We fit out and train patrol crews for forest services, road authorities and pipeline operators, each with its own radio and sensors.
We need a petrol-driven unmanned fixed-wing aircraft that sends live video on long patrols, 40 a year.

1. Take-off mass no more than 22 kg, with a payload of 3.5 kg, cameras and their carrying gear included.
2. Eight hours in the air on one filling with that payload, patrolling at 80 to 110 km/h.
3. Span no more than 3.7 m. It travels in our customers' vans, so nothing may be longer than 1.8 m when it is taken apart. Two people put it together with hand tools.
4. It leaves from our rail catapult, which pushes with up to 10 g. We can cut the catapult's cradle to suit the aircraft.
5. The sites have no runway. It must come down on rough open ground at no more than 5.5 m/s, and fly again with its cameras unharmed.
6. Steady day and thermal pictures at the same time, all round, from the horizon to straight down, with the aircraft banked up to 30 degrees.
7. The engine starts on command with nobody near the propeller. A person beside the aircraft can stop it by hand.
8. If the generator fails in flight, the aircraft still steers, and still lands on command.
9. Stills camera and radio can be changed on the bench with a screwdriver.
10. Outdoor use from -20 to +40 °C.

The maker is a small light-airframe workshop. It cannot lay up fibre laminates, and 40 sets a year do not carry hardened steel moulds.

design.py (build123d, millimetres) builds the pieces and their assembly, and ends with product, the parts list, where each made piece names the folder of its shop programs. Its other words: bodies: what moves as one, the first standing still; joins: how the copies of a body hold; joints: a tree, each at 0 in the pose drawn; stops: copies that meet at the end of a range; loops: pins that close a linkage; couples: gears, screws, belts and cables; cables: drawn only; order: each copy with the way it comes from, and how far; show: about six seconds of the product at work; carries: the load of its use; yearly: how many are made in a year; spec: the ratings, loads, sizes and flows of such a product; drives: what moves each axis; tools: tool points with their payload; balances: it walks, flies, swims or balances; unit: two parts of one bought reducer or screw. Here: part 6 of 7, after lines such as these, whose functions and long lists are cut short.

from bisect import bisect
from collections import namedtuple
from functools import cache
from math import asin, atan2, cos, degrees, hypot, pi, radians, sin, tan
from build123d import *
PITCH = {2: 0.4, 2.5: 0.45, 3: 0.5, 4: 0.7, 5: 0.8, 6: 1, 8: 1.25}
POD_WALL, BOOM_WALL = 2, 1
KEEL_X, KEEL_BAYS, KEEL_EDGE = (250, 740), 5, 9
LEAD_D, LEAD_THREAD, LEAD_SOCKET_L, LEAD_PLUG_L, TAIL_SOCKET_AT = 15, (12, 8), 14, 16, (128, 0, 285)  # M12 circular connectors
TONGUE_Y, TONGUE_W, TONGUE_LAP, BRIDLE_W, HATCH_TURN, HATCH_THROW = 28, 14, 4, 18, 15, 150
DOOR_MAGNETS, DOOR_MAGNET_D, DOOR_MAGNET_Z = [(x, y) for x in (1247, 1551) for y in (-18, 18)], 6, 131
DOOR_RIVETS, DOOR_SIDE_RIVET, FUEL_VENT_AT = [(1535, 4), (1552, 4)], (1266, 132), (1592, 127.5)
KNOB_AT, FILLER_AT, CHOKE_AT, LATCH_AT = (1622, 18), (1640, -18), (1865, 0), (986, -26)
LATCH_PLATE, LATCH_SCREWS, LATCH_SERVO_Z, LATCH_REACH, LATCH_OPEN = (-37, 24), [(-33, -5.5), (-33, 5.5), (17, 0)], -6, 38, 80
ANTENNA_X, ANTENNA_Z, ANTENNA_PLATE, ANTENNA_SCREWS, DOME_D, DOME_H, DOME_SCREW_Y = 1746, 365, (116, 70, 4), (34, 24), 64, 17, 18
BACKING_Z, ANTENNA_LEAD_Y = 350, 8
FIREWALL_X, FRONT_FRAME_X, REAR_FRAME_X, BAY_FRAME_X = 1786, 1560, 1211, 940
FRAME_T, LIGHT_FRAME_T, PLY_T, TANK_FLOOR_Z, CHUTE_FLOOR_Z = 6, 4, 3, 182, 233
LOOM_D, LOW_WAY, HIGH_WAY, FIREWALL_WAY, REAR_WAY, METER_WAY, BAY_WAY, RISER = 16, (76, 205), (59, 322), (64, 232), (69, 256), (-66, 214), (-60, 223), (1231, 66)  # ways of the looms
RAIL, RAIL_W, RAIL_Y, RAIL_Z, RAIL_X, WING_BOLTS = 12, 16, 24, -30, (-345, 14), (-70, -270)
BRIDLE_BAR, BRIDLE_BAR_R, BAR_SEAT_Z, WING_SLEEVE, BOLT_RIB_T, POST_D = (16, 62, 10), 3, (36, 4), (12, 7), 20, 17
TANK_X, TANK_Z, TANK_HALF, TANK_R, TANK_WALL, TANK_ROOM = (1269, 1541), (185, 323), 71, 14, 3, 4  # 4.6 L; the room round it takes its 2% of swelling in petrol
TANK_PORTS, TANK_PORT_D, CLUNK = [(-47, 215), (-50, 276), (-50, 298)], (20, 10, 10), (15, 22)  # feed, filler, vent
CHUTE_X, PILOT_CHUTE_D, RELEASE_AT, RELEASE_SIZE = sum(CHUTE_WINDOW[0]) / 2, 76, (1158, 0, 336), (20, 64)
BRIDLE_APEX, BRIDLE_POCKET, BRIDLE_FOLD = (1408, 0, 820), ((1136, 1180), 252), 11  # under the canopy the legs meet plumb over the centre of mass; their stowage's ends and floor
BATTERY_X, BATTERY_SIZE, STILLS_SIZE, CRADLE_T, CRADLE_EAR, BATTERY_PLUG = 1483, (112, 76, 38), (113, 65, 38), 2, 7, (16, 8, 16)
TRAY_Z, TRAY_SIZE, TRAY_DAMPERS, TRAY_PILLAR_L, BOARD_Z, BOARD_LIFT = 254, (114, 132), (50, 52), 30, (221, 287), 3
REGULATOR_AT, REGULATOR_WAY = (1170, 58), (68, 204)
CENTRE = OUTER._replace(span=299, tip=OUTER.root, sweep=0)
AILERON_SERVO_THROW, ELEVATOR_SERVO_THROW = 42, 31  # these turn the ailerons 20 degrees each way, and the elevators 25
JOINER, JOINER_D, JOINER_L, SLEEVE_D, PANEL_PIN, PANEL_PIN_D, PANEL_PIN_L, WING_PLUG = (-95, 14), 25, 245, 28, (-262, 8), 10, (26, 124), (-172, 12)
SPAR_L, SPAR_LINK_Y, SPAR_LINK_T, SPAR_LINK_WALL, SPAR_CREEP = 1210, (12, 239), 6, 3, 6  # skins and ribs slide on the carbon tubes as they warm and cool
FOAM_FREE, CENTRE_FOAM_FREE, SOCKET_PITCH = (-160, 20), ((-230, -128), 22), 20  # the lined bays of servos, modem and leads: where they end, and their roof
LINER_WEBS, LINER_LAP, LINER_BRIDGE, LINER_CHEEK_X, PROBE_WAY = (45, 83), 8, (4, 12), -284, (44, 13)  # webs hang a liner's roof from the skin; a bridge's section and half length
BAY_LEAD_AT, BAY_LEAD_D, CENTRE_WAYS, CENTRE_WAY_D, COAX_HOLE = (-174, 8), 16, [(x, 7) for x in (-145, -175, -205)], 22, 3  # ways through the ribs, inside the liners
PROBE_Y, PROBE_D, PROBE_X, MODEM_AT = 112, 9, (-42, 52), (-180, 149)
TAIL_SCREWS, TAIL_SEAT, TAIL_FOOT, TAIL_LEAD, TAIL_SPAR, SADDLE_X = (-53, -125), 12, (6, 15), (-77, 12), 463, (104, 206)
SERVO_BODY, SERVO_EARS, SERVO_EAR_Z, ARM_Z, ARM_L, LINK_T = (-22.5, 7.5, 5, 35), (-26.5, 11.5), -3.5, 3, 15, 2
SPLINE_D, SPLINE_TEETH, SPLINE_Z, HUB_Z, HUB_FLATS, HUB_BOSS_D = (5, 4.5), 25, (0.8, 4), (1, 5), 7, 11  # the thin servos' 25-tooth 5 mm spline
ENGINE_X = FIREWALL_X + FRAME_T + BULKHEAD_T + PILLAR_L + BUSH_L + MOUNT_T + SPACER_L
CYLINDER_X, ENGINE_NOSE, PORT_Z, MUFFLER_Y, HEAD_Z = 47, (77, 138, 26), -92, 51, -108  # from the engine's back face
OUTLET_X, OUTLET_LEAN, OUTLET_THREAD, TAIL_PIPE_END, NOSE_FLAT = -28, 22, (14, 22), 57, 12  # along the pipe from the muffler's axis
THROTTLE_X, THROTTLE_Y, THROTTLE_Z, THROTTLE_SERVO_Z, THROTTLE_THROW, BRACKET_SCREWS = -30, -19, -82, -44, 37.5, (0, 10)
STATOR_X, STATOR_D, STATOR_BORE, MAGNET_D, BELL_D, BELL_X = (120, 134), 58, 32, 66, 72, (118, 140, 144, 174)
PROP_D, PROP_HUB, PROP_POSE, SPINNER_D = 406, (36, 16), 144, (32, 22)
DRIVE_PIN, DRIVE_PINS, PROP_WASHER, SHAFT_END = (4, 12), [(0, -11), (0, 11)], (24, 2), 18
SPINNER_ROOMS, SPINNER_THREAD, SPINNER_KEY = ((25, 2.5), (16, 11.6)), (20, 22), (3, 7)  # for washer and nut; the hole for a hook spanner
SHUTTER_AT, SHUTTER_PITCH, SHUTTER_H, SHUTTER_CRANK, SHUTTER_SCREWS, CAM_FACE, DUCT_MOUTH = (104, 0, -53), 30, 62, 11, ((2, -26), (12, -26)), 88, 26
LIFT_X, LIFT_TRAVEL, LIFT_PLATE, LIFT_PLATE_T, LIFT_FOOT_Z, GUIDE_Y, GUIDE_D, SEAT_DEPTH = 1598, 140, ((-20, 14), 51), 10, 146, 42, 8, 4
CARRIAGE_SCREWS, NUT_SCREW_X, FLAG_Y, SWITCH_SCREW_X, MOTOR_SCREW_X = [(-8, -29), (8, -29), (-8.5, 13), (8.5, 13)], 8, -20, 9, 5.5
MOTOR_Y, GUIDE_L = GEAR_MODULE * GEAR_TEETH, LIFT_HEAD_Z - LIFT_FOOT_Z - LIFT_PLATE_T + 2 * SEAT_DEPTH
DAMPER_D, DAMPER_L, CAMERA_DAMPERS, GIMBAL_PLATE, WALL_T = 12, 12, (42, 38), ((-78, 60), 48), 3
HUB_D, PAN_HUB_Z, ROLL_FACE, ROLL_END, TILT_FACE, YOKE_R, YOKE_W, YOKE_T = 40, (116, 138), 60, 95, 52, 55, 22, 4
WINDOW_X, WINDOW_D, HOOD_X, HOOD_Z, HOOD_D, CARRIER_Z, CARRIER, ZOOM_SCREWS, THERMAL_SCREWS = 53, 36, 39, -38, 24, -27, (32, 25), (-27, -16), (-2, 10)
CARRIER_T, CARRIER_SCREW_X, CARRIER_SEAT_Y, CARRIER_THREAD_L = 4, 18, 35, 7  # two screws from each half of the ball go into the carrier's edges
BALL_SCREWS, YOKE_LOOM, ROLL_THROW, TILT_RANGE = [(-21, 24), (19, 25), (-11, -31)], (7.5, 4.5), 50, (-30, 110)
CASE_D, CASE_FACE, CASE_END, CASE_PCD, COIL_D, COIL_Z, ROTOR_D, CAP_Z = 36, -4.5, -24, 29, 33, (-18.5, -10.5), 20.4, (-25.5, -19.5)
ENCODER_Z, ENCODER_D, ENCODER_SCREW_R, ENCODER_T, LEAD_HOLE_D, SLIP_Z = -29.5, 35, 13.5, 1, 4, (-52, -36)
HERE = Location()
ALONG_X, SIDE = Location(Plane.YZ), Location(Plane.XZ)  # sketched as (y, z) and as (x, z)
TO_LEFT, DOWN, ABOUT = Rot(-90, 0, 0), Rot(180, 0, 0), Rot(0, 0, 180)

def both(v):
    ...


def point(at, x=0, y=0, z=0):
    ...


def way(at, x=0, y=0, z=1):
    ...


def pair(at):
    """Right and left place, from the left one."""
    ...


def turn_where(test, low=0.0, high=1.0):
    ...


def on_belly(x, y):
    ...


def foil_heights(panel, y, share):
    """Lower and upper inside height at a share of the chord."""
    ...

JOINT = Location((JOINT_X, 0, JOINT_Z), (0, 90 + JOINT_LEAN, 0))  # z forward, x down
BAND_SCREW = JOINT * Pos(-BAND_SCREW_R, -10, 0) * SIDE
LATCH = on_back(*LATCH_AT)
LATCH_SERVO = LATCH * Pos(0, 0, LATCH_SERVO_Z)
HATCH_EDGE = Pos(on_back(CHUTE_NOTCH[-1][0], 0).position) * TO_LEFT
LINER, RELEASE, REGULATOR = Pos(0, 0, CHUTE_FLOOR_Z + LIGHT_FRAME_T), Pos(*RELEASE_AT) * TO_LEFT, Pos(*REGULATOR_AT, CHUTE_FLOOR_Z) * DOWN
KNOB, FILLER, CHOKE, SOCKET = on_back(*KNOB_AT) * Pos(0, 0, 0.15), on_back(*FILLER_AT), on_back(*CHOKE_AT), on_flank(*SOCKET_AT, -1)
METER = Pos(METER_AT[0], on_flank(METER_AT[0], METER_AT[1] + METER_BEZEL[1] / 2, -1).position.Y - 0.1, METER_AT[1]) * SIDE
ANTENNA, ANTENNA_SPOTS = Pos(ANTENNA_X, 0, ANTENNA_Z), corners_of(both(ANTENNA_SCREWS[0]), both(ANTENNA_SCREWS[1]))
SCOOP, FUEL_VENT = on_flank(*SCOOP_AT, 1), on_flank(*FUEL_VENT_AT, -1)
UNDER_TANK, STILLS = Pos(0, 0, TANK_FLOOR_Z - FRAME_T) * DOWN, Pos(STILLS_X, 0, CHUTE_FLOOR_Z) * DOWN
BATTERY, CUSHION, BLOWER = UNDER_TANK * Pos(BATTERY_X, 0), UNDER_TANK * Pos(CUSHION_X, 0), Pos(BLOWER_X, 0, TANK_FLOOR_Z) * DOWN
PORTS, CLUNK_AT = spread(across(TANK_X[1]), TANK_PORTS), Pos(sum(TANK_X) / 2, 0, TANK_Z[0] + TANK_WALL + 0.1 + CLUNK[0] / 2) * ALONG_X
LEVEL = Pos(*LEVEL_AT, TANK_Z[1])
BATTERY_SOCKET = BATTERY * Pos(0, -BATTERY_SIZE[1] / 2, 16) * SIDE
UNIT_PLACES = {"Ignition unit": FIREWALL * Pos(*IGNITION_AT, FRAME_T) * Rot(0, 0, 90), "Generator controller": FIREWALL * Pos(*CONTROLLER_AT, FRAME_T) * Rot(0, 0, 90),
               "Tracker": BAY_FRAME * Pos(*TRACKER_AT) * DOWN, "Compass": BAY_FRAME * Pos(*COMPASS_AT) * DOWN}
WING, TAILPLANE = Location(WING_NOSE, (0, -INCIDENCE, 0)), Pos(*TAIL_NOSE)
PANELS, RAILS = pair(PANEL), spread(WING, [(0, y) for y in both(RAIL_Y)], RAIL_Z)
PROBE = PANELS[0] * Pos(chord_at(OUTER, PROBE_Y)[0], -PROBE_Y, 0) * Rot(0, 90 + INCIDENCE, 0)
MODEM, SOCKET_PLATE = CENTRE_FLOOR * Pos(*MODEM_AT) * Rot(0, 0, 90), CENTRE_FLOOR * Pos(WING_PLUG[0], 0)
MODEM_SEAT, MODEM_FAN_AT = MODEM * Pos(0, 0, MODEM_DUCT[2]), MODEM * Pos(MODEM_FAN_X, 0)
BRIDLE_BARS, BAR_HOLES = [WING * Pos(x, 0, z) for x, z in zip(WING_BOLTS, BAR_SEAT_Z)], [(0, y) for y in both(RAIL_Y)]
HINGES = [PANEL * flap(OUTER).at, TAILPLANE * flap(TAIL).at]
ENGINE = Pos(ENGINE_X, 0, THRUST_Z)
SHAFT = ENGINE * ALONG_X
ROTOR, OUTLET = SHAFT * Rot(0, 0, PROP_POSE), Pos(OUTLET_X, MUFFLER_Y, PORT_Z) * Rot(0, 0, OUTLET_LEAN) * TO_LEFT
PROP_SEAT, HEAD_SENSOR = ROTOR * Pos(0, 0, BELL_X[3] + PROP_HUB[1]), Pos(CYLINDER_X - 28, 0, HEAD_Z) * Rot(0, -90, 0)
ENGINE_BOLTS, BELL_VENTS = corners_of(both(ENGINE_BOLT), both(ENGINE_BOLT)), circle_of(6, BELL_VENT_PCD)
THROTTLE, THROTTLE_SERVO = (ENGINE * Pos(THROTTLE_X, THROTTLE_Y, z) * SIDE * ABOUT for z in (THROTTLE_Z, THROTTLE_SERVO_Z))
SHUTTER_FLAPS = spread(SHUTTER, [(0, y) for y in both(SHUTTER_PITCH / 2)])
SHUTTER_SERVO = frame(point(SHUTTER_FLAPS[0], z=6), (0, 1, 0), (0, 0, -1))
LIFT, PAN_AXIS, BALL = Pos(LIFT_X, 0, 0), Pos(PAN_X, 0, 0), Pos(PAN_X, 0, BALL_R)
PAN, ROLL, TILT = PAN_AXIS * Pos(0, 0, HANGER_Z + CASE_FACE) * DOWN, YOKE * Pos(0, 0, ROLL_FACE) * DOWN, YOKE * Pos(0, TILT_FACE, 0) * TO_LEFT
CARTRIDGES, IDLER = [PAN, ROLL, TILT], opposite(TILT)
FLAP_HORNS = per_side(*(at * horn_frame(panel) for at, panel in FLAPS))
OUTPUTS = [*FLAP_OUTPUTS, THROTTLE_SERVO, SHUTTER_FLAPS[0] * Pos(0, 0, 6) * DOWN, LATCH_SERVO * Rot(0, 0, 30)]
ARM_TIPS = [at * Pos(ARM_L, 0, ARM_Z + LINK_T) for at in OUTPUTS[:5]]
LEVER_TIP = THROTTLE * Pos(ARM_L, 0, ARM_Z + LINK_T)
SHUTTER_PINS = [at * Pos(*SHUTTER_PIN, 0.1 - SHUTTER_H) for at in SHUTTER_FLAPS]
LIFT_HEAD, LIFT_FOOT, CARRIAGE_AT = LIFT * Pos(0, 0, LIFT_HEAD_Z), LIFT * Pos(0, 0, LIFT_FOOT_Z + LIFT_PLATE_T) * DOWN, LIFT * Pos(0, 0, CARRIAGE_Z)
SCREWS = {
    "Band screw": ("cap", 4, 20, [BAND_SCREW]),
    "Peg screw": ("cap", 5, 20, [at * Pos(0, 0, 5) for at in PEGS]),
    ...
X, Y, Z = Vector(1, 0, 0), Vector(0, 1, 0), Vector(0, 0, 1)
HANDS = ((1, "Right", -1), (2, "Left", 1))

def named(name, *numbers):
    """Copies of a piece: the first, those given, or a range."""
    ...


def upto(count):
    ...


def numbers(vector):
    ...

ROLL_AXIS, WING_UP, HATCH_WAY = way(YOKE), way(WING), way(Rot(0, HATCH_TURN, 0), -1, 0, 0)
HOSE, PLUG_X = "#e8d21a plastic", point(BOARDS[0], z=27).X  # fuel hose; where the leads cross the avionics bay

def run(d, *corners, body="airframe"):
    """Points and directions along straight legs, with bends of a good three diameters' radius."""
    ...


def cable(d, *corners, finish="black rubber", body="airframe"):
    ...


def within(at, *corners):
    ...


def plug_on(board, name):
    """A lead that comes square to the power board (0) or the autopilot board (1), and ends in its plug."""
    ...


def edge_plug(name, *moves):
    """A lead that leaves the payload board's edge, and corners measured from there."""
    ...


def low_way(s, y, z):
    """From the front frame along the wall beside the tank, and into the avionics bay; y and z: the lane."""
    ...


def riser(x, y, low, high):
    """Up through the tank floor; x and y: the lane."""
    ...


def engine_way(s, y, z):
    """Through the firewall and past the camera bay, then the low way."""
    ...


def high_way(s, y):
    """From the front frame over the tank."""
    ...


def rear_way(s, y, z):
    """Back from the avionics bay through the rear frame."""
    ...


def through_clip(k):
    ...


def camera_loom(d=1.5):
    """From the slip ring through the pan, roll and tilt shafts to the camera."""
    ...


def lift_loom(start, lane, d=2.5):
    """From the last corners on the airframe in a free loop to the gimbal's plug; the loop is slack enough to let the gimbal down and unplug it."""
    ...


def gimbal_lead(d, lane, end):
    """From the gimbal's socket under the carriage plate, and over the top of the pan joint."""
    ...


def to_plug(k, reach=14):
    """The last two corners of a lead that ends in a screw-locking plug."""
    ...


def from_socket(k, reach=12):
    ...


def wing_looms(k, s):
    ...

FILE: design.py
def hose(port, *corners):
    """It is pushed onto its fitting, and drawn off it, through the front frame."""
    y, z = TANK_PORTS[port]
    return cable(5, (TANK_X[1] + 14, y, z), (FRONT_FRAME_X + 20, y, z), (LIFT_X + 4, 1.35 * y, z), *corners, finish=HOSE)


def tank_hose(port, end):
    """From a fitting to a point in the middle of the tank."""
    return cable(5, *within(PORTS[port], (0, 0, -14), (0, 0, -40)), Vector(end) + X * 40, end, finish=HOSE)


def length_of(through):
    """The length of a run of straights and arcs."""
    bends = [((Vector(q) - Vector(p)).length, radians(Vector(u).get_angle(Vector(v))) / 2) for (_, p, u), (_, q, v) in zip(through, through[1:])]
    return sum(chord * half / sin(half) if half else chord for chord, half in bends)


def bridle_leg(k):
    """A leg of 15 mm aramid webbing, 7 kN, cut to reach from its bar to the apex: the front one (0) is 400 long and the rear one (1) 450.
    It is looped round the bar, taped back over the wing, led through the hatch's notch, and its spare length is flaked in the bag's pocket under the canopy release."""
    (width, _, high), edge, (x, _, z), r = BRIDLE_BAR, HATCH_EDGE.position, RELEASE_AT, RELEASE_SIZE[0] / 2
    bar, y, first = BRIDLE_BARS[k], both(3)[k], WING_BOLTS[k] - (50, 13)[k]
    *loop, eye = within(bar, (-width / 2 - 2, y, 2), (-width / 2 - 2, y, -1.6), (width / 2 + 2, y, -1.6), (width / 2 + 2, y, high + 1.6), (0, y, high + 1.6))
    back = within(WING, *((at, y, foil_heights(CENTRE, 0, -at / CENTRE.root)[1] + CENTRE.wall + 1.8) for at in range(first, -CENTRE.root, -26)))
    a, b, c, d = (edge.X - 8 - n * BRIDLE_FOLD for n in range(4))

    def laid(low):
        more = [(b, z - r - 3), (c, z - r - 3), (c, low), (d, low), (d, z), (x - r, z)] if k else [(b, z - r + 1.4)]
        return [eye, *back, *((u, y, v) for u, v in ((a, edge.Z + 2), (a, low), (b, low), *more))]

    free = (Vector(BRIDLE_APEX) + Y * y - eye).length - r
    return cable(2, *loop, *laid(turn_where(lambda low: length_of(run(2, *laid(low))) > free, BRIDLE_POCKET[1], z - 2 * r)), finish="red fabric")


# Rails: 22.2 V from the battery and the generator controller, joined on the power board (30 A between them for two seconds when starting), and behind a 10 A fuse the bus.
#   Servo rail, 7.4 V, 2 x 10 A: the servo regulator, on a lead and fuse of its own from the battery; six servos of 2.1 A at stall, each behind a 3 A fuse on the autopilot board.
#   Standby rail, 7.4 V, 5 A, power board: parachute latch 2.1 A, ignition 0.55 A and stills camera 0.4 A, each behind a fuse.
#   12 V, 5 A, power board: payload board 2.5 A behind a 3.5 A fuse, autopilot board 1.6 A. Every lead has a fuse that the rail's 7 A limit blows: modem and its fan 2 A,
#     each wing plug 0.5 A, compass and tracker 0.5 A; on the payload board slip ring 1.5 A, pan joint 1 A, and the thermal camera's 5 V 0.5 A.
#   3.3 V is made on the autopilot, payload and encoder boards, and 5 V on the payload board. The autopilot makes its own from the 12 V or the standby rail, through a diode each.
# CAN: a flight bus (airspeed probe, compass, generator controller, service socket) and a payload bus (payload board, three encoder boards). Every node has a crystal.
# Engine: ignition unit, with its plug lead and its Hall sensor's lead; head thermistor to the autopilot board, which sets the shutters by it.
#   Starter-generator: three phases to its controller, which is on CAN. It backs the engine up to compression and runs it up over 540 degrees: 2.4 N m give 20 J, and compression takes 10.
# Ignition: live only while the autopilot holds RUN high and the stop switch is shut. The switch's other pole is in the starter's enable line.
# Servos (each with its own potentiometer): pulses and supply from the autopilot board, by the wing, tail, engine and latch leads.
# Navigation antenna, compass, tracker, airspeed probe, modem with its fan, and stills camera: autopilot board. Hour meter: on the ignition. Cushion blower: fused and switched from the bus.
# Service socket: CAN, and a 25.2 V 2 A charger through a fuse and a diode, so its pins are dead.
# Plugs of one size but with different pins on the power and autopilot boards have different keys.
# Fuel level sensor: on the payload board's 5 V; the board hands its reading to the autopilot.
# Lift motor, its encoder and the limit switch: bridge and inputs of the payload board. Pan, roll and tilt motors and their encoders: the encoder board of each
#   joint, on 12 V and CAN from the payload board, through the lift's loop, the gimbal's plug, the slip ring and the hollow shafts. The gyro on the tilt's board, in the ball,
#   closes all three rate loops. The same loom has 12 V for the zoom camera and 5 V for the thermal one.
# Video and camera control: the zoom camera's encoder takes both cameras' signals; two Ethernet pairs run from it through the slip ring and a lead of their own to the modem.
CABLES = [
    cable(5, *within(BATTERY_SOCKET, (0, 0, BATTERY_PLUG[2]), (0, 0, 30)), *riser(3, RISER[1] + 2, BATTERY_SOCKET.position.Z, LOW_WAY[1] + 9), *plug_on(0, "battery"), finish="red plastic"),
    cable(3, *within(BATTERY_SOCKET, (0, 2, BATTERY_PLUG[2]), (0, 2, 26)), *riser(-3, RISER[1] - 2, BATTERY_SOCKET.position.Z - 2, REGULATOR_WAY[1] - 2), *within(REGULATOR, (12, -6, 31), (12, -6, 16)), finish="red plastic"),
    cable(4, *within(REGULATOR, (-12, -10, 16), (-12, -10, 29)), (PLUG_X, *REGULATOR_WAY), (PLUG_X, 62, 262), *plug_on(1, "servo supply"), finish="red plastic"),
    cable(7, *within(SHAFT, (24, 0, STATOR_X[0]), (32, -2, 90), (44, -44, -8), (36, -70, -36), (26, -82, -52)), point(UNIT_PLACES["Generator controller"], 12, 0, 24)),
    cable(5, *within(UNIT_PLACES["Generator controller"], (24, -8, 24), (24, -8, 40), (30, -40, 40)), *engine_way(1, 2, -2), *plug_on(0, "generator"), finish="red plastic"),
    cable(2, *within(UNIT_PLACES["Generator controller"], (10, -14, 24), (10, -14, 34), (36, -38, 34)), *engine_way(1, 2, 4), *plug_on(0, "starter")),
    cable(2.5, *within(THROTTLE_SERVO, (-7.5, 0, -35), (-7.5, 0, -50)), (ENGINE_X - 50, 52, 236), *engine_way(1, -2, 3), *plug_on(1, "throttle")),
    cable(2, *within(ENGINE * HEAD_SENSOR, (0, 0, 8), (0, 0, 18)), *within(ENGINE, (-50, 26, -92), (-56, 54, -66)), *engine_way(1, -4, -1), *plug_on(1, "head")),
    cable(2.5, *within(SHUTTER_SERVO, (-12, 0, -35), (-12, 0, -50)), *within(SHAFT, (-38, 4, 70), (-64, 2, -40), (-70, -20, -66)), *engine_way(-1, -2, 4), *plug_on(1, "shutter")),
    cable(3, *within(UNIT_PLACES["Ignition unit"], (20, 10, 22), (20, 10, 36), (34, 32, 36)), *engine_way(-1, 3, 2), *plug_on(0, "ignition")),
    cable(5, *within(UNIT_PLACES["Ignition unit"], (-12, 0, 22), (-12, 0, 56)), *within(ENGINE, (-8, -40, HEAD_Z), (CYLINDER_X - 6.5, -40, HEAD_Z)), finish="stainless steel"),
    cable(2, *within(UNIT_PLACES["Ignition unit"], (8, 0, 22), (8, 0, 40)), *within(SHAFT, (-42, -62, -8), (-40, -26, 67), (-30, 0, 82), (-15, 0, 82))),
    cable(1.5, point(CHOKE, z=-8), point(CHOKE, z=-30), *within(ENGINE, (-42, 4, -56), (-37, 4, THROTTLE_Z + 12)), finish="stainless steel"),
    cable(3, point(KNOB, z=-13), point(KNOB, z=-24), (LIFT_X + 24, 62, 330), *high_way(1, 2), (PLUG_X + 8, 66, 300), (PLUG_X + 4, 58, 230), *plug_on(0, "stop")),
    cable(3, *within(ANTENNA, (0, ANTENNA_LEAD_Y, ANTENNA_PLATE[2]), (0, ANTENNA_LEAD_Y, -26), (-8, 56, -34)), *high_way(1, -2), (PLUG_X + 8, 37, TANK_Z[1] - 2), *plug_on(1, "antenna"), finish="copper"),
    cable(3, point(SOCKET, z=-13), point(SOCKET, z=-23), (LIFT_X + 30, -72, LOW_WAY[1] - 3), *low_way(-1, 3, -3), *plug_on(0, "service")),
    cable(4, *edge_plug("feed", (-28, 0, 0), (-40, -16, 14)), *low_way(-1, -2, -2), *plug_on(0, "payload")),
    cable(4, *edge_plug("link", (-30, 0, 0)), *high_way(-1, 0), (PLUG_X + 8, -37, TANK_Z[1] - 2), *plug_on(1, "payload")),
    cable(4, *plug_on(0, "autopilot")[::-1], *plug_on(1, "power")),
    cable(3, point(BLOWER, -10, 13, 9), *riser(2, -RISER[1], TANK_FLOOR_Z - 9, LOW_WAY[1] + 13), *plug_on(0, "blower")),
    cable(2, *within(METER, (0, 0, -18), (0, 0, -32), (16, 0, -32)), *((x, METER_WAY[0], METER_WAY[1] + 3) for x in (REAR_FRAME_X - 10, PLUG_X)), *plug_on(0, "meter")),
    cable(3, *within(STILLS, (STILLS_SIZE[0] / 2, 0, 19), (STILLS_SIZE[0] / 2 + 26, 0, 19)), *((x, METER_WAY[0], METER_WAY[1] - 2) for x in (REAR_FRAME_X - 12, PLUG_X)), *plug_on(1, "stills")),
    cable(4, *plug_on(1, "tail")[::-1], *rear_way(-1, -1, -2), (CHUTE_X + 60, -77, 262), (CHUTE_X, -74, 304), *through_clip(1), (1000, -62, 304), (BAY_FRAME_X + 2, -28, 280), *from_socket(1, 44)[::-1]),
    cable(3, *to_plug(1, 12)[::-1], (KEEL_X[1] - 10, -10, 232), (SADDLE_X[1], -17, 284), (TAIL_SOCKET_AT[0] - 36, -17, 285), *from_socket(2, 22)[::-1]),
    cable(2.5, *plug_on(1, "compass")[::-1], *((x, METER_WAY[0] - 3, METER_WAY[1] + 1) for x in (PLUG_X, REAR_FRAME_X - 12)), (CHUTE_X, -76, 226), *through_clip(2),
          *((BAY_FRAME_X + x, *BAY_WAY) for x in (16, -24)), *within(UNIT_PLACES["Compass"], (0, 0, 26), (0, 0, 9))),
    cable(2.5, *within(UNIT_PLACES["Compass"], (6, 11, 5), (6, 30, 5)), *within(UNIT_PLACES["Tracker"], (6, -42, 9), (6, -22.5, 9))),
    cable(2.5, *plug_on(1, "latch")[::-1], *rear_way(1, 2, 0), *through_clip(5), *through_clip(6), (LATCH_AT[0], 60, 262), *within(LATCH_SERVO, (-7.5, 0, -70), (-7.5, 0, -35))),
    cable(4, *plug_on(1, "modem")[::-1], (PLUG_X, 0, TANK_Z[1] + 8), *to_plug(5, 17)),
    cable(4, *from_socket(5), *within(WING, (CENTRE_WAYS[1][0], 8, 12), (CENTRE_WAYS[1][0], 38, 10)), *within(MODEM_SEAT, (-56, 16, 7), (-42, 16, 7))),
    cable(1.5, *within(MODEM, (42, 16.3, 1.5), (50, 16.3, 1.5)), *within(MODEM_SEAT, (50, 16.3, 7), (42, 16.3, 7))),
    *wing_looms(1, -1), *wing_looms(2, 1),
    cable(2.5, *within(PANELS[0], (WING_PLUG[0], -14, 15), *((x, -PROBE_WAY[0], PROBE_WAY[1]) for x in (WING_PLUG[0], FOAM_FREE[0] + 12)), (-132, -56, 24), (-92, -68, 28), (-70, -90, 20)), *within(PROBE, (0, 0, PROBE_X[0] - 20), (0, 0, PROBE_X[0]))),
    cable(2, *within(LIFT_HEAD, (-8, MOTOR_Y, -10), (-24, MOTOR_Y, -10)), *edge_plug("motor")),
    cable(2, *within(LIFT_HEAD, (-6, FLAG_Y, -7), (-24, FLAG_Y, -7)), *edge_plug("switch")),
    cable(2, *edge_plug("level", (0, 13, 0), (0, 13, -22), (0, 30, -22)), *within(LEVEL, (22, 0, 5), (5.5, 0, 5))),  # through the front frame's window, over the board
    *(lift_loom(edge_plug(name, (27, 0, 0), (27, 0, 60)), lane) for name, lane in (("slip ring", 0), ("pan", 2.5))),
    gimbal_lead(3, 1.5, point(PAN, z=SLIP_Z[0])), gimbal_lead(2, -1.5, point(PAN, 0, -ENCODER_SCREW_R, ENCODER_Z - ENCODER_T)), camera_loom(),
    lift_loom([*to_plug(5, 20)[::-1], (TANK_X[1] - 90, HIGH_WAY[0] - 6, TANK_Z[1] + 5), *high_way(1, -6)[2::-1], (LIFT_X - 4, 64, 280), (LIFT_X - 4, 64, 228), (LIFT_X + 38, 64, 228)], -2.5),  # video
    *(cable(1.5, *within(PAN, (0, y, -23), (0, y, 13.5), (-44, y, 10.5)), *within(ROLL, (20, y, -32.2), (ENCODER_SCREW_R, 5.2 + y, -32.2), (y, 12, ENCODER_Z - ENCODER_T)), body="pan arm") for y in both(1.5)),
    *(cable(1.5, *within(TILT, (x, 12, 18.5 - TILT_FACE), (x, 12, ENCODER_Z - ENCODER_T)), body="ball") for x in both(1)),
    cable(1, *within(BALL, (-34, 0, CARRIER_Z + 8), (-39, 0, CARRIER_Z + 8), (-39, 0, CARRIER_Z - 2), (-30, 0, CARRIER_Z - 9), (-7, 0, CARRIER_Z - 9)), body="ball"),
    *(cable(2, *within(at, (0, -ENCODER_SCREW_R, COIL_Z[0]), (0, -ENCODER_SCREW_R, ENCODER_Z)), finish="copper", body=body) for at, body in zip(CARTRIDGES, ("carriage", "pan arm", "ball"))),
    hose(0, *through_clip(3)[::-1], (FIREWALL_X - 20, -66, 228), *within(ENGINE, (-84, -66, -66), (-42, -58, -56), (-38, -48, -92), (-38, THROTTLE_Y, -92))),
    hose(1, (LIFT_X + 10, -66, 322), (FILLER_AT[0], -58, 326), point(FILLER, z=-36), point(FILLER, z=-16)),
    hose(2, (LIFT_X + 16, -66, 250), (LIFT_X + 14, -64, 190), (LIFT_X - 6, -66, 160), *within(FUEL_VENT, (0, 25, -9), (0, 13, -7.5))),  # the vent leads overboard, through the belly
    tank_hose(0, point(CLUNK_AT, z=7)),  # pick-up
    bridle_leg(0), bridle_leg(1),
    cable(1.5, point(on_belly(*DOOR_RIVETS[0]), z=-POD_WALL), (1520, 4, 131), (1440, 14, 131), (1480, 28, 132), (DOOR_MAGNETS[2][0] - 5, 28, 132), finish="grey fabric"),  # the cushion door's tether
]


# ---------------------------------------------------------------- What the pieces are, and how they hold and move
RED, PALE, BLACK, SILVER = "#f20d05 paint", "#dedadb paint", "black plastic", "aluminium"


def made(material, finish, *names, **more):
    return {name: {"folder": name.lower().replace(" ", "_"), "material": material, "finish": finish, **more} for name in names}


def bought(what, finish, material, grams, **more):
    return {"bought": what, "finish": finish, "material": material, "grams": grams, **more}


def thread(d, start, end, male=False, pitch=None):
    return {"male": male, "d": d, "pitch": pitch or PITCH[d], "from": numbers(start), "to": numbers(end)}


def tapped(d, z, spots=((0, 0),), at=HERE):
    return [thread(d, point(at, x, y, z[0]), point(at, x, y, z[1])) for x, y in spots]


def rubber_mount(d, length, size, stud, grams):
    return bought(f"anti-vibration mount {d} x {length}, M{size}, steel ends", "black rubber", "rubber NR", grams,
                  threads=[*tapped(size, (0, 1.6 * size)), thread(size, (0, 0, length), (0, 0, length + stud), True)])


def joined(how, first, *others):
    """Joins one copy to several."""
    one = lambda name: name if "-" in name else name + "-1"
    return [[one(first), one(name), how] for item in others for name in ([item] if isinstance(item, str) else item)]


def hinge(name, on, moves, at, limits=None, **more):
    return {"name": name, "type": "hinge", "on": on, "moves": moves, "at": numbers(at.position), "axis": numbers(way(at)), **({"range": list(limits)} if limits else {}), **more}


def pivot(a, b, at):
    return {"between": [a, b], "at": numbers(at.position), "axis": numbers(way(at))}


def cartridge_copies(k):
    """What stays with the housing, and what turns with the shaft."""
    return ([*(f"{name}-{k}" for name in ("Joint housing", "Joint cap", "Lead bush", "Joint stator", "Encoder board")), *named("Joint bearing", k, k + 3), *named("Encoder spacer", 2 * k - 1, 2 * k),
             *named("Encoder screw", 2 * k - 1, 2 * k), *named("Housing screw", range(3 * k - 2, 3 * k + 1))],
            [*(f"{name}-{k}" for name in ("Joint shaft", "Joint rotor", "Encoder ring")), *named("Joint bearing inner ring", k, k + 3)])


def firsts(*names):
    return [name + "-1" for name in names]


STANDARDS = {"cap": "ISO4762 M", "button": "ISO7380 M", "pan": "ISO7045 M", "sunk": "ISO10642 M", "set": "ISO4026 M", "tapping": "TAPPING "}
SERVO = "digital thin servo 30 x 10 x 35, 7.4 V, 1.05 N m, metal gears 300:1, 25T spline, with potentiometer"
ENGINE_UNIT = "four-stroke petrol engine (aircraft motor) 40 cm3, 2.6 kW at 8000 rpm, with carburettor and Hall speed sensor"
GENERATOR = "frameless starter-generator 66 x 14, 24 V 400 W, 0.03 N m/A, 80 A for 2 s"
JOINT_MOTOR = "frameless brushless gimbal motor 33 x 8, 12 V, 0.12 N m"
LIFT_MOTOR = "DC planetary gear motor 16 mm, 12 V 6 W, 19:1, 750 rpm, 0.08 N m, 4 mm shaft, with encoder and suppression capacitor"
SLIP_RING, SCREW_SET, METER_UNIT = "capsule slip ring 12.5 mm, 18 ways, 2 A", "lead screw Tr8 x 2 with flanged nut", "engine hour meter with display, for a panel"
PIECES = {
    **made("ABS", RED, "Left pod shell", "Right pod shell", "Left boom shell", "Right boom shell", "Centre upper skin", "Centre lower skin", "Right upper skin", "Right lower skin",
           "Left upper skin", "Left lower skin", "Tail upper skin", "Tail lower skin", "Aileron skin A", "Aileron skin B", "Elevator skin A", "Elevator skin B", "Servo cover"),
    **made("PA12", RED, "Cowling", "Parachute hatch", "Stills hatch", "Cushion door", "Air scoop", "Tail servo cover", "Fin"),
    **made("PA12", "#c9cacb paint", "Right wing tip", "Left wing tip"),
    **made("PA12", PALE, "Pan arm", "Roll cover", "Yoke", "Yoke cap", "Right ball half", "Left ball half"),
    **made("PA12", BLACK, "Tail cap", "Tail saddle", "Peg saddle", "Hinge stay", "Cowling ring", "Cable clip", "Parachute rim", "Parachute liner", "Stills rim", "Magnet bridge", "Latch bracket", "Antenna backing", "Battery cradle", "Stills cradle",
           "Bolt rib", "End rib", "Tail centre rib", "Fin rib", "Probe holder", "Throttle bracket", "Shutter frame", "Shutter flap", "Slip ring cover",
           "Aileron middle rib", "Right servo liner", "Left servo liner", "Inner liner", "Outer liner", "Modem duct", "Socket post"),
    **made("plywood", "plywood", "Firewall", "Front frame", "Rear frame", "Bay frame", "Tank tray", "Tank floor", "Parachute floor", "Avionics tray", "Plug bridge", "Modem frame", "Centre rib", "Root rib", "Pin rib",
           "Aileron servo rib", "Joiner rib", "Inner rib", "Middle rib", "Aileron hinge rib", "Outer rib", "Tip rib", "Wing rear spar", "Aileron root rib", "Aileron tip rib", "Elevator servo rib",
           "Tail inner rib", "Tail outer rib", "Elevator hinge rib", "Tail rear spar", "Elevator root rib", "Elevator tip rib", "Boom keel", "Socket plate", "Cover ledge", "Centre dam", "Tail dam rib"),
    **made("aluminium 6061-T6", SILVER, "Pod ring", "Boom ring", "Peg block", "Launch peg", "Cup washer", "Clamp strip", "Antenna plate", "Panel pin", "Bulkhead plate", "Engine pillar",
           "Engine mount", "Engine spacer", "Stator carrier", "Generator bell", "Shutter plate", "Lift foot", "Lift head", "Carriage", "Carriage plate", "Joint housing", "Joint cap", "Camera carrier",
           "Wing sleeve", "Long wing sleeve", "Root link", "Joiner link", "Inlet grille", "Latch lever", "Modem nut"),
    **made("aluminium 6061-T6", SILVER, "Spinner", threads=tapped(8, (SPINNER_ROOMS[1][1], SPINNER_THREAD[0]))),
    **made("aluminium 7075-T6", SILVER, "Wing rail", "Bridle bar"), **made("aluminium 6061-T6", RED, "Modem lid"),
    **made("aluminium 6061-T6", "black anodised aluminium", "Aileron horn", "Elevator horn", "Gimbal plate", "Pan collar"),
    **made("stainless steel 304", "stainless steel", "Latch plate", "Aileron pushrod", "Elevator pushrod", "Throttle pushrod", "Shutter link"),
    **made("stainless steel 303", "stainless steel", "Joint shaft", "Tilt pin"),
    **made("brass C360", "brass", "Lift gear"), **made("brass C260", "brass", "Vent pipe"),
    **made("acetal (POM)", "white plastic", "Carriage bush"),
    **made("HDPE", "white plastic", "Fuel tank"),
    **made("rubber CR", "#f0935a plastic", "Socket flap"),
    **made("rubber NBR", "black rubber", "Stop ring"),
    **made("FR4", "green", "Power board", "Autopilot board", "Payload board", "Encoder board"),
    **{name: {"bought": f"{STANDARDS[kind]}{d}x{length}", "finish": "stainless steel"} for name, (kind, d, length, _) in SCREWS.items()},
    **{name: {"bought": what} for name, what in {
        "Frame insert": "INSERT M3x4", "Insert M3": "INSERT M3x5", "Insert M4": "INSERT M4x6", "Washer M5": "ISO7089 M5", "Bulkhead nut": "ISO7040 M5", "Panel nut": "ISO4035 M10x0.75", "Door magnet": f"MAGNET {DOOR_MAGNET_D}x3",
        "Ring dowel": "ISO2338 2.5x10", "Drive pin": "ISO2338 4x12", "Propeller nut": "ISO7040 M8", "Aileron pin": "ISO2338 3x24", "Elevator pin": "ISO2338 2x20", "Switch flag": "ISO2338 2x24",
        "Joint bearing": "BEARING 688", "Joint bearing inner ring": "BEARING 688", "Screw bearing": "BEARING 684", "Screw bearing inner ring": "BEARING 684"}.items()},
    "Centre spar": bought("carbon fibre tube 28 x 25.1 x 594", "black", "carbon fibre", 112),
    "Wing spar": bought(f"carbon fibre tube 20 x 16 x {SPAR_L}", "black", "carbon fibre", 212),
    "Wing joiner": bought("carbon fibre tube 25 x 21 x 490", "black", "carbon fibre", 110),
    "Tail spar": bought(f"carbon fibre tube 10 x 8 x {2 * TAIL_SPAR}", "black", "carbon fibre", 41),
    "Aileron tube": bought("rigid nylon tube 6 x 3.1", "black", "PA6", 19),  # it grows and shrinks as the skins do
    "Elevator tube": bought("rigid nylon tube 4 x 2.1", "black", "PA6", 4),
    **{name: bought("two-part polyurethane resin, poured; it foams rigid to 35 kg/m3", "#e6dcae plastic", "resin", grams) for name, grams in (
        ("Right wing foam", 242), ("Left wing foam", 242), ("Centre foam", 116), ("Tail foam", 28), ("Aileron foam", 14), ("Elevator foam", 2.3))},
    "Nose tape": bought("glass-fibre tape 25 x 0.3, laid in epoxy", RED, "fabric", 9),
    "Band clamp": bought("V-band clamp 150 x 10, of 0.8 strip", "stainless steel", "stainless steel 304", 55, flexible=True, threads=tapped(4, (-12, -20), at=JOINT.inverse() * BAND_SCREW)),
    "Loom plug": bought("keyed circular plug 12 mm, 8 poles and coax, 5 A", BLACK, "PBT-GF30", 6),
    "Loom socket": bought("keyed circular socket 12 mm, 8 poles and coax, 5 A", BLACK, "PBT-GF30", 6),
    "Lead plug": bought("keyed circular plug M12 x 1, 12 poles, 2 A a pole, on a slack lead", BLACK, "PBT-GF30", 7, threads=[thread(LEAD_THREAD[0], (0, 0, 0), (0, 0, LEAD_THREAD[1]), True, 1)]),
    "Lead socket": bought("keyed circular socket M12 x 1, 12 poles, 2 A a pole", BLACK, "PBT-GF30", 6, threads=[thread(LEAD_THREAD[0], (0, 0, 0), (0, 0, 10), False, 1)]),
    "Parachute": bought("recovery parachute 10 m2 with slider, bag and 25 N sprung pilot chute, folded", "orange fabric", "fabric", 850),
    "Canopy release": bought("automatic ground release with swivel, 6 kN; it casts the canopy off when the load goes", SILVER, "aluminium", 45),
    "Air cushion": bought("landing air bag 60 L with non-return flap and relief vents, folded", "grey fabric", "fabric", 300),
    "Cushion blower": bought("radial blower 45 mm, 24 V 24 W, 4.5 kPa, 150 L/min, with its controller and foot", BLACK, "PA6-GF30", 75),
    "Stills pad": bought("self-adhesive foam rubber pad, 1.5 mm, squeezed to 1", "black rubber", "rubber EPDM", 3),
    "Tank strap": bought("polyester lashing strap 25 x 1.2, with sewn eyes and a ladder buckle", "black fabric", "fabric", 22),
    "Tank pad": bought("self-adhesive rubber pad 25 x 110, NBR, 6 mm, squeezed to 5", "black rubber", "rubber NBR", 12),
    "Floor nut": bought("flanged brass insert M4 x 5, for wood", "brass", "brass", 1, threads=tapped(4, (0, LIGHT_FRAME_T + 1))),
    "Tank fitting": bought("barbed push-in tank fitting, for 3 mm hose on both sides", "brass", "brass", 5), "Tank grommet": bought("fuel tank grommet 10 x 6, NBR", "black rubber", "rubber NBR", 0.5),
    "Tank bung": bought("fuel tank grommet 20 x 6, NBR", "black rubber", "rubber NBR", 2.5), "Fuel clunk": bought("weighted felt fuel pick-up 15 x 22, for 3 mm hose", "brass", "brass", 14),
    "Level sensor": bought("capacitive petrol level sensor 5 x 130, 5 V, for a 10 mm tank grommet", SILVER, "aluminium", 10),
    "Vent fitting": bought("bulkhead vent elbow, for 3 mm hose", "brass", "brass", 3.5),
    "Filler valve": bought("fuelling valve with cap, M10 x 0.75", "#3a3a3a plastic", "aluminium", 18, threads=[thread(10, (0, 0, 0), (0, 0, -9), True, 0.75)]),
    "Stop switch": bought("push-pull stop switch, 2 poles, 30 V 5 A, M10 x 0.75", "red plastic", "PA6", 12, threads=[thread(10, (0, 0, 0), (0, 0, -9), True, 0.75)]),
    "Service socket": bought("sealed panel socket 16 mm, charger and CAN", BLACK, "PBT-GF30", 9),
    "Flap rivet": bought("nylon push rivet 3 mm", "#f0935a plastic", "PA6", 0.2),
    "Hour meter": bought(METER_UNIT, BLACK, "ABS", 24), "Meter display": bought(METER_UNIT, "#1f4a1c plastic", "glass", 1),
    "Choke knob": bought("choke pull knob with push-pull wire", "#303030 paint", "stainless steel 304", 3),
    "Navigation antenna": bought("dual-band GNSS antenna 64 mm, 3.3 V", "#e8e6e6 plastic", "ASA", 85, threads=tapped(3, (0, 7), [(0, y) for y in both(DOME_SCREW_Y)])),
    "Antenna grommet": bought("rubber washer 8 x 3.2 x 5, squeezed to 3.8", "black rubber", "rubber EPDM", 0.2),
    "Battery": bought("lithium-ion battery 6S2P, 22.2 V 6 Ah 40 A, with protection, balancer, thermistor, on-off button and XT60 socket", "blue plastic", "PVC", 620),
    "Battery plug": bought("XT60 plug, 30 A", "yellow plastic", "PA6", 4),
    "Servo regulator": bought("redundant servo regulator, 12 to 35 V in, 7.4 V 2 x 10 A out, with input fuse", "black anodised aluminium", "aluminium", 55),
    "Board spacer": bought("nylon spacer 6 x 3.2 x 3", "white plastic", "PA6", 0.1), "Encoder spacer": bought("brass spacer 4 x 2.2 x 4", "brass", "brass", 0.3),
    "Ignition unit": bought("electronic ignition unit 7.4 V 4 W, shielded lead", SILVER, "aluminium", 130),
    "Generator controller": bought("starter-generator controller with rectifier, 25 V, 30 A from the battery and 80 A a phase for 2 s, CAN", "black anodised aluminium", "aluminium", 150),
    "Tracker": bought("cellular and satellite tracker with its own cell and sounder, 12 V 2 W, CAN", BLACK, "ABS", 110),
    "Compass": bought("magnetic compass module 12 V 0.3 W, CAN", BLACK, "ABS", 12),
    "Modem": bought("duplex video and telemetry modem 2.0 to 2.5 GHz, 12 V 12 W, Ethernet, external antennas", SILVER, "aluminium", 140),
    "Modem fan": bought("radial fan 40 x 40 x 10, 12 V 1.2 W, 75 L/min, ball bearings, IP55", BLACK, "PBT-GF30", 12),
    "Modem heat sink": bought("extruded heat sink 40 x 34 x 10, 13 fins, 3 K/W with the fan", "black anodised aluminium", "aluminium", 15),
    "Modem antenna": bought("dipole antenna 2.0 to 2.5 GHz, 50 ohm", BLACK, "ABS", 12),
    "Airspeed probe": bought("pitot-static probe 9 mm with air data sensor, CAN", "#cfcfcf paint", "aluminium", 22),
    "Stills camera": bought("full-frame stills camera 42 MP with 35 mm lens, 7.4 V 3 W", BLACK, "aluminium", 510),
    "Stills window": bought("optical glass window 50 x 2", "clear", "glass", 10),
    "Zoom camera": bought("camera block 1920 x 1080, 30 x zoom, with two-channel Ethernet encoder and inertial sensor, 12 V 5 W", BLACK, "aluminium", 210, threads=tapped(2.5, (CARRIER_Z + CARRIER_T, CARRIER_Z + CARRIER_T + 5), [(x, 0) for x in ZOOM_SCREWS])),
    "Thermal camera": bought("thermal camera core 640 x 480 with lens, 5 V 1 W", BLACK, "aluminium", 32, threads=tapped(2.5, (CARRIER_Z, CARRIER_Z - 5), [(x, 0) for x in THERMAL_SCREWS])),
    "Camera window": bought("optical glass window 36 x 2", "clear", "glass", 5), "Thermal window": bought("germanium window 20 x 2", "#303040 paint", "glass", 3),
    "Servo": bought(SERVO, "black anodised aluminium", "aluminium", 27), "Servo output": bought(SERVO, "steel", "steel", 2, threads=tapped(2, (SPLINE_Z[1], -1))),
    "Servo arm": bought("aluminium servo arm 15 mm, 25T x 5 spline, tapped M2", "black anodised aluminium", "aluminium", 0.9, threads=tapped(2, (ARM_Z + LINK_T, ARM_Z), [(ARM_L, 0)])),
    "Spline hub": bought("brass servo hub, 25T x 5 spline, 7 mm hexagon", "brass", "brass", 1),

    "Link pin": bought("brass shoulder screw 3 x 2.2, M2, thread lock", "brass", "brass", 0.4, threads=[thread(2, (0, 0, 0), (0, 0, -2), True)]),
    "Engine": bought(ENGINE_UNIT, "#55565a paint", "aluminium", 1040, threads=[*tapped(4, (0, 8), ENGINE_BOLTS, ALONG_X), *tapped(3, (CAM_FACE, CAM_FACE - 8), SHUTTER_SCREWS, ALONG_X),
                                                                              thread(12, (CYLINDER_X, 33, PORT_Z), (CYLINDER_X, 22, PORT_Z), False, 1), *tapped(4, (0, -8), at=HEAD_SENSOR)]),
    "Crankshaft": bought(ENGINE_UNIT, "steel", "steel", 215, threads=[thread(8, (0, 0, BELL_X[3] + PROP_HUB[1] + SHAFT_END), (0, 0, BELL_X[3] + 6), True)]),
    "Throttle lever": bought(ENGINE_UNIT, "steel", "steel", 5, threads=tapped(2, (ARM_Z + LINK_T, ARM_Z), [(ARM_L, 0)])),
    "Muffler": bought("muffler for a 40 cm3 four-stroke, with header M12 x 1 and lock nut", SILVER, "aluminium", 110,
                      threads=[thread(12, (CYLINDER_X, 33, PORT_Z), (CYLINDER_X, 24, PORT_Z), True, 1), thread(12, point(OUTLET, z=OUTLET_THREAD[1]), point(OUTLET, z=OUTLET_THREAD[0] - 2), False, 1)]),
    "Tail pipe": bought("exhaust tail pipe M12 x 1, with lock nut", SILVER, "aluminium", 6, threads=[thread(12, (0, 0, OUTLET_THREAD[1]), (0, 0, OUTLET_THREAD[0]), True, 1)]),
    "Heat shield": bought("self-adhesive aluminised glass-fibre heat mat, 1 mm, 550 C", SILVER, "fabric", 9),
    "Head thermistor": bought("screw-in thermistor M4, 100 kohm, 300 C", "brass", "brass", 2, threads=[thread(4, (0, 0, 0), (0, 0, -6), True)]),
    "Generator stator": bought(GENERATOR, "copper", "electrical steel", 190), "Generator rotor": bought(GENERATOR, "steel", "steel", 85),
    "Propeller": bought("carbon propeller 16 x 12 inch, right hand, drilled for two drive pins", "#241a1c paint", "carbon fibre", 85),
    "Propeller washer": bought("large washer ISO 7093, 8.4 x 24 x 2", "steel", "steel", 6), "Snubbing washer": bought("large washer 5.3 x 25 x 2", "stainless steel", "stainless steel 304", 7),
    "Engine bush": bought("half of a two-piece centre-bolted mount, 26 x 10 x 9, squeezed to 8, 120 N/mm", "black rubber", "rubber CR", 5),
    "Tray damper": rubber_mount(DAMPER_D, DAMPER_L, 3, 6, 3),
    "Tray pillar": bought(f"hexagon standoff M3 x {TRAY_PILLAR_L}, tapped at both ends", "brass", "brass", 5.5, threads=tapped(3, (0, 10)) + tapped(3, (TRAY_PILLAR_L, TRAY_PILLAR_L - 10))),
    "Platform damper": rubber_mount(DAMPER_D, DAMPER_L, 3, 6, 3), "Camera damper": rubber_mount(DAMPER_D, DAMPER_L, 3, 6, 3),
    "Guide rod": bought(f"hardened ground shaft 8 h6 x {GUIDE_L}, ends tapped M4", "steel", "stainless steel 420", 70, threads=tapped(4, (0, 10)) + tapped(4, (GUIDE_L, GUIDE_L - 10))),
    "Lead screw": bought(SCREW_SET, "stainless steel", "stainless steel 304", 58), "Lead nut": bought(SCREW_SET, "brass", "brass", 12),
    "Lift motor": bought(LIFT_MOTOR, "steel", "steel", 48, threads=tapped(2, (0, -4), [(x, 0) for x in both(MOTOR_SCREW_X)])), "Lift motor shaft": bought(LIFT_MOTOR, "steel", "steel", 3),
    "Limit switch": bought("slotted optical limit switch 5 V", BLACK, "PC", 1),
    "Lead bush": bought("silicone cable bush 4 x 2.6 x 6", "black rubber", "silicone", 0.1),
    "Slip ring": bought(SLIP_RING, BLACK, "PC", 7), "Slip ring rotor": bought(SLIP_RING, BLACK, "PC", 1),
    "Joint stator": bought(JOINT_MOTOR, "copper", "electrical steel", 26), "Joint rotor": bought(JOINT_MOTOR, "steel", "steel", 15),
    "Encoder ring": bought("magnet ring 15 x 8 on a steel hub, for a side-shaft encoder", "steel", "steel", 2),
}

BODIES = {
    "airframe": firsts("Left pod shell"),
    "propeller": firsts("Crankshaft", "Generator rotor", "Generator bell", "Propeller", "Propeller washer", "Propeller nut", "Spinner") + named("Drive pin", 1, 2),
    "throttle servo": [*named("Servo output", 5), *named("Servo arm", 5), *named("Arm screw", 5), *named("Link pin", 5)],
    "throttle rod": firsts("Throttle pushrod"), "throttle": ["Throttle lever-1", "Link pin-10"],
    "right shutter": ["Shutter flap-1", "Spline hub-1", "Servo output-6"], "left shutter": ["Shutter flap-2"], "shutter link": firsts("Shutter link"),
    "latch": ["Latch lever-1", "Spline hub-2", "Lever screw-1", "Servo output-7"], "hatch": firsts("Parachute hatch"),
    "lead screw": ["Lead screw-1", "Lift gear-1", "Gear set screw-1", *named("Screw bearing inner ring", 1, 2)],
    "lift motor": ["Lift motor shaft-1", "Lift gear-2", "Gear set screw-2"],
    "carriage": [*firsts("Carriage", "Lead nut", "Switch flag", "Carriage plate", "Gimbal plate", "Socket post", "Slip ring cover", "Slip ring"), "Lead socket-6", "Lead plug-6", *named("Carriage bush", 1, 2), *named("Carriage screw", upto(4)),
                 *named("Lead nut screw", 1, 2), *named("Camera damper", upto(4)), *named("Hanger screw", upto(8)), *cartridge_copies(1)[0]],
    "pan arm": [*firsts("Pan collar", "Pan arm", "Roll cover", "Slip ring rotor"), *named("Pan screw", upto(3)), *cartridge_copies(1)[1], *cartridge_copies(2)[0]],
    "yoke": [*firsts("Yoke", "Tilt pin"), *named("Yoke cap", 1, 2), *named("Yoke screw", upto(9)), "Joint bearing inner ring-7", *cartridge_copies(2)[1], *cartridge_copies(3)[1]],
    "ball": [*firsts("Right ball half", "Left ball half", "Camera carrier", "Zoom camera", "Thermal camera", "Camera window", "Thermal window"), *named("Camera screw", upto(4)),
             *named("Carrier screw", upto(4)), *named("Ball screw", upto(3)), "Joint bearing-7", *cartridge_copies(3)[0]],
}
JOINTS = [
    hinge("propeller", "airframe", "propeller", SHAFT * Pos(0, 0, ENGINE_NOSE[1])),
    hinge("throttle servo", "airframe", "throttle servo", THROTTLE_SERVO, both(THROTTLE_THROW)),
    hinge("throttle rod", "throttle servo", "throttle rod", ARM_TIPS[4]), hinge("throttle", "airframe", "throttle", THROTTLE),
    hinge("shutters", "airframe", "right shutter", SHUTTER_FLAPS[0], (0, 90)),
    hinge("shutter link", "right shutter", "shutter link", SHUTTER_PINS[0]), hinge("left shutter", "airframe", "left shutter", SHUTTER_FLAPS[1]),
    hinge("latch", "airframe", "latch", LATCH, (-LATCH_OPEN, 0)),
    {"name": "hatch", "type": "turn-slide", "on": "airframe", "moves": "hatch", "at": numbers(HATCH_EDGE.position), "axis": numbers(HATCH_WAY), "about": [0, 1, 0],
     "range": {"turn": [0, HATCH_TURN], "slide": [0, HATCH_THROW]}, "after": {"latch": -LATCH_OPEN, "hatch.turn": HATCH_TURN}, "comes_out": True, "holds_by": "load"},
    {"name": "lift", "type": "slide", "on": "airframe", "moves": "carriage", "at": numbers(CARRIAGE_AT.position), "axis": [0, 0, 1], "range": [0, LIFT_TRAVEL]},
    hinge("lead screw", "airframe", "lead screw", LIFT_HEAD), hinge("lift motor", "airframe", "lift motor", LIFT_HEAD * Pos(0, MOTOR_Y)),
    hinge("pan", "carriage", "pan arm", PAN), hinge("roll", "pan arm", "yoke", ROLL, both(ROLL_THROW)), hinge("tilt", "yoke", "ball", TILT, TILT_RANGE),
]
LOOPS = [pivot("throttle rod", "throttle", LEVER_TIP), pivot("shutter link", "left shutter", SHUTTER_PINS[1])]
SERVO_RATING = {"rated": 0.6, "peak": 1.05, "speed": 500, "brake": False}
DRIVES = [
    {"joint": "propeller", "by": ["Engine-1", "Crankshaft-1"], "rated": 2.8, "peak": 3.1, "speed": 7700 * 6, "brake": False},
    *({"joint": name, "by": [f"Servo-{k}", f"Servo output-{k}"], **SERVO_RATING} for k, name in ((5, "throttle servo"), (6, "shutters"), (7, "latch"))),
    {"joint": "lift", "by": ["Lift motor-1", "Lift motor shaft-1"], "rated": 75, "peak": 150, "speed": 25, "brake": False},
    # The gimbal's motors drive directly, and their boards give 12 V and 0.6 A at most, so they have no peak above their 0.12 N m.
    *({"joint": name, "by": [f"Joint stator-{k}", f"Joint rotor-{k}"], "rated": 0.12, "peak": 0.12, "speed": 120, "brake": False} for k, name in enumerate(("pan", "roll", "tilt"), 1)),
]
JOINS = [
    *joined("glue", "Left pod shell", "Right pod shell"), *joined("glue", "Left boom shell", "Right boom shell"),
    *(join for hand in ("Left", "Right") for join in (
        *joined("glue", f"{hand} pod shell", "Firewall", "Front frame", "Rear frame", "Bay frame", "Tank floor", "Parachute floor", "Pod ring", "Cowling ring", "Parachute rim", "Stills rim", "Antenna backing", "Peg saddle",
                named("Magnet bridge", 1, 2)),
        *joined("glue", f"{hand} boom shell", "Boom ring", "Boom keel", "Tail saddle", "Tail cap"))),
    *joined("glue", "Tank floor", "Front frame", "Rear frame", named("Floor nut", upto(4))), *joined("glue", "Parachute floor", "Rear frame", "Bay frame"), *joined("glue", "Firewall", "Cowling ring"),
    *joined("glue", "Tank tray", named("Tank pad", 1, 2)), *(join for k in (1, 2) for join in joined("tie", f"Tank strap-{k}", "Tank tray", "Fuel tank")),
    *joined("glue", "Peg saddle", "Rear frame", named("Peg block", 3, 4)),
    *(join for k in (1, 2) for join in joined("glue", f"Wing rail-{k}", "Front frame", "Rear frame")),
    *joined("glue", "Plug bridge", "Pod ring", "Lead socket-1"), *joined("glue", "Tail saddle", "Lead socket-2"), *joined("glue", "Socket plate", "Centre lower skin", named("Lead socket", 3, 4, 5)),
    *joined("glue", "Pod ring", "Ring dowel"), *joined("clamp", "Band clamp", "Pod ring", "Boom ring"),
    # Inserts in nylon are knurled and set hot
    *joined("press", "Cowling ring", named("Insert M3", upto(6)), named("Insert M4", 1, 2)), *joined("press", "Antenna backing", named("Insert M3", range(7, 11))),
    *joined("press", "Tail saddle", named("Insert M4", 3, 4)), *joined("snap", "Fuel tank", "Tank bung", named("Tank grommet", upto(3))), *joined("press", "Tank grommet-3", "Level sensor"), *joined("rests", "Fuel clunk", "Fuel tank"),
    *([seal, f"Tank fitting-{k}", "press"] for k, seal in enumerate(["Tank bung-1", *named("Tank grommet", 1, 2)], 1)), *joined("solder", "Tank fitting-3", "Vent pipe"), *joined("press", "Battery", "Battery plug"),
    *joined("glue", "Front frame", "Magnet bridge-2"), *joined("glue", "Stills hatch", "Stills window"), *joined("glue", "Cushion door", named("Door magnet", upto(4))),
    *(join for k in (1, 2) for join in joined("glue", f"Magnet bridge-{k}", named("Door magnet", 2 * k + 3, 2 * k + 4))),
    *([f"Door magnet-{k}", f"Door magnet-{k + 4}", "magnet"] for k in upto(4)),
    *(join for name, *which in (("Tank tray", upto(4), range(9, 13)), ("Tank floor", 33, 34), ("Parachute floor", range(5, 9), range(35, 39)), ("Firewall", range(13, 17)), ("Bay frame", range(17, 21)), ("Avionics tray", range(21, 29)),
                                ("Front frame", range(29, 33))) for join in joined("glue", name, named("Frame insert", *which))),
    *(join for k in (1, 2) for join in joined("glue", f"Bolt rib-{k}", f"Long wing sleeve-{k}", f"Wing sleeve-{k}")), *joined("glue", "Parachute floor", "Stills pad"),
    *joined("glue", "Air cushion", "Cushion blower"),  # the bag's sleeve is taped onto the outlet
    *joined("rests", "Parachute", "Parachute liner"), *joined("rests", "Canopy release", "Parachute"),
    *joined("glue", "Right pod shell", "Hour meter", "Service socket", "Vent fitting"), *joined("glue", "Left pod shell", "Air scoop"),
    *joined("snap", "Flap rivet", "Right pod shell", "Socket flap"), *joined("glue", "Cowling", "Choke knob", "Heat shield"), *joined("glue", "Hour meter", "Meter display"),
    *joined("glue", "Stator carrier", "Generator stator"), *joined("glue", "Generator bell", "Generator rotor", named("Drive pin", 1, 2)),
    *joined("glue", "Shutter flap-1", "Spline hub-1"), *joined("glue", "Latch lever", "Spline hub-2"),
    *(join for side in ("upper", "lower") for join in (
        *joined("glue", f"Centre {side} skin", "Centre foam", "Centre dam", *(named(name, 1, 2) for name in ("Bolt rib", "Centre rib", "End rib", "Inner liner", "Outer liner"))),
        *joined("glue", f"Tail {side} skin", "Tail centre rib", "Nose tape",
                *(named(name, 1, 2) for name in ("Elevator servo rib", "Tail dam rib", "Tail inner rib", "Tail outer rib", "Elevator hinge rib", "Fin rib", "Tail rear spar", "Tail foam"))))),
    *joined("glue", "Centre lower skin", "Centre upper skin", "Modem frame"), *joined("glue", "Modem lid", "Modem fan"),
    *joined("glue", "Modem", "Modem heat sink"),  # with heat-conducting adhesive
    # The skins grow by 0.09 mm a metre and degree and the carbon tubes do not, so each tube is bonded only near its root or middle and slides in its other ribs.
    *joined("glue", "Centre spar", named("Bolt rib", 1, 2)), *joined("glue", "Tail spar", "Tail centre rib"),
    *joined("glue", "Tail lower skin", "Tail upper skin", "Tail servo cover"),
    *joined("glue", "Probe holder", "Pin rib-1", "Airspeed probe"),
    *joined("press", "Carriage", named("Carriage bush", 1, 2)), *joined("glue", "Carriage", "Switch flag"), *joined("glue", "Lift foot", named("Stop ring", 1, 2)), *joined("glue", "Lift head", named("Stop ring", 3, 4)),
    *joined("glue", "Lift foot", "Screw bearing-1"), *joined("glue", "Lift head", "Screw bearing-2"), *joined("glue", "Lead screw", named("Screw bearing inner ring", 1, 2)),
    *joined("glue", "Socket post", "Lead socket-6"), *joined("glue", "Slip ring cover", "Slip ring"), *joined("glue", "Joint shaft-1", "Slip ring rotor"),
    *joined("glue", "Pan arm", "Roll cover"), *joined("glue", "Yoke", named("Yoke cap", 1, 2)),  # these and the tail's servo cover sit in silicone, which peels off for service
    *joined("glue", "Right ball half", "Joint bearing-7"), *joined("glue", "Tilt pin", "Joint bearing inner ring-7"), *joined("glue", "Left ball half", "Camera window", "Thermal window"),
]
for k in (1, 2, 3):  # thin bearings are set with retaining compound, as a press fit would take up their clearance
    JOINS += [*joined("glue", f"Joint housing-{k}", f"Joint stator-{k}", f"Joint cap-{k}", f"Joint bearing-{k}"), *joined("glue", f"Joint cap-{k}", f"Joint bearing-{k + 3}", f"Lead bush-{k}"),
              *joined("glue", f"Joint shaft-{k}", named("Joint bearing inner ring", k, k + 3), f"Encoder ring-{k}", f"Joint rotor-{k}")]
for k, hand, s in HANDS:
    ribs = [f"{name} rib-{k}" for name in ("Root", "Pin", "Aileron servo", "Joiner", "Inner", "Middle", "Aileron hinge", "Outer", "Tip")]
    JOINS += [*(join for side in ("upper", "lower") for join in joined("glue", f"{hand} {side} skin", ribs, f"Wing rear spar-{k}", f"{hand} wing foam", f"{hand} servo liner")),
              *joined("glue", f"{hand} servo liner", ribs[:4]), *joined("glue", f"Inner liner-{k}", f"Bolt rib-{k}", f"Centre rib-{k}"), *joined("glue", f"Outer liner-{k}", f"Centre rib-{k}", f"End rib-{k}"),
              *joined("glue", f"{hand} lower skin", f"{hand} upper skin", named("Cover ledge", k, k + 2), f"Modem antenna-{k}"),
              *(join for name in ("spar", "joiner") for join in joined("glue", f"Wing {name}-{k}", ribs[0], f"Root link-{k}", f"Joiner link-{k}")),
              *joined("glue", f"Panel pin-{k}", ribs[:2]), *joined("glue", ribs[0], f"Loom plug-{k}"), *joined("glue", f"End rib-{k}", f"Loom socket-{k}"),
              *joined("glue", f"Wing rear spar-{k}", f"Hinge stay-{k}"), *joined("press", f"Fin rib-{k}", named("Insert M4", k + 4, k + 6))]
    for n, name, at, servo_throw in ((k, "Aileron", HINGES[0], AILERON_SERVO_THROW), (k + 2, "Elevator", HINGES[1], ELEVATOR_SERVO_THROW)):
        surface = f"{hand} {name}".lower()
        inside = [f"{name} {part}-{k}" for part in ("horn", "root rib", "tip rib", "foam", *["middle rib"] * (name == "Aileron"))]
        BODIES |= {surface: [f"{name} skin A-{k}", f"{name} skin B-{k}", f"{name} tube-{k}", *inside, f"Link pin-{n + 5}"], f"{surface} rod": [f"{name} pushrod-{k}"],
                   f"{surface} servo": [f"{part}-{n}" for part in ("Servo output", "Servo arm", "Arm screw", "Link pin")]}
        JOINTS += [hinge(f"{surface} servo", "airframe", f"{surface} servo", OUTPUTS[n - 1], both(servo_throw)), hinge(f"{surface} rod", f"{surface} servo", f"{surface} rod", ARM_TIPS[n - 1]),
                   hinge(surface, "airframe", surface, pair(at * TO_LEFT)[k - 1])]
        LOOPS.append(pivot(f"{surface} rod", surface, FLAP_HORNS[n - 1]))
        DRIVES.append({"joint": f"{surface} servo", "by": [f"Servo-{n}", f"Servo output-{n}"], **SERVO_RATING})
        JOINS += [*joined("glue", f"{name} tube-{k}", inside), *joined("glue", *inside[:2]), *joined("glue", f"{name} skin A-{k}", f"{name} skin B-{k}", inside[1:]),
                  *joined("glue", f"{name} skin B-{k}", inside[1:]), *joined("glue", f"{name} servo rib-{k}", f"{name} pin-{k}"), *joined("glue", f"{name} hinge rib-{k}", f"{name} pin-{k + 2}")]
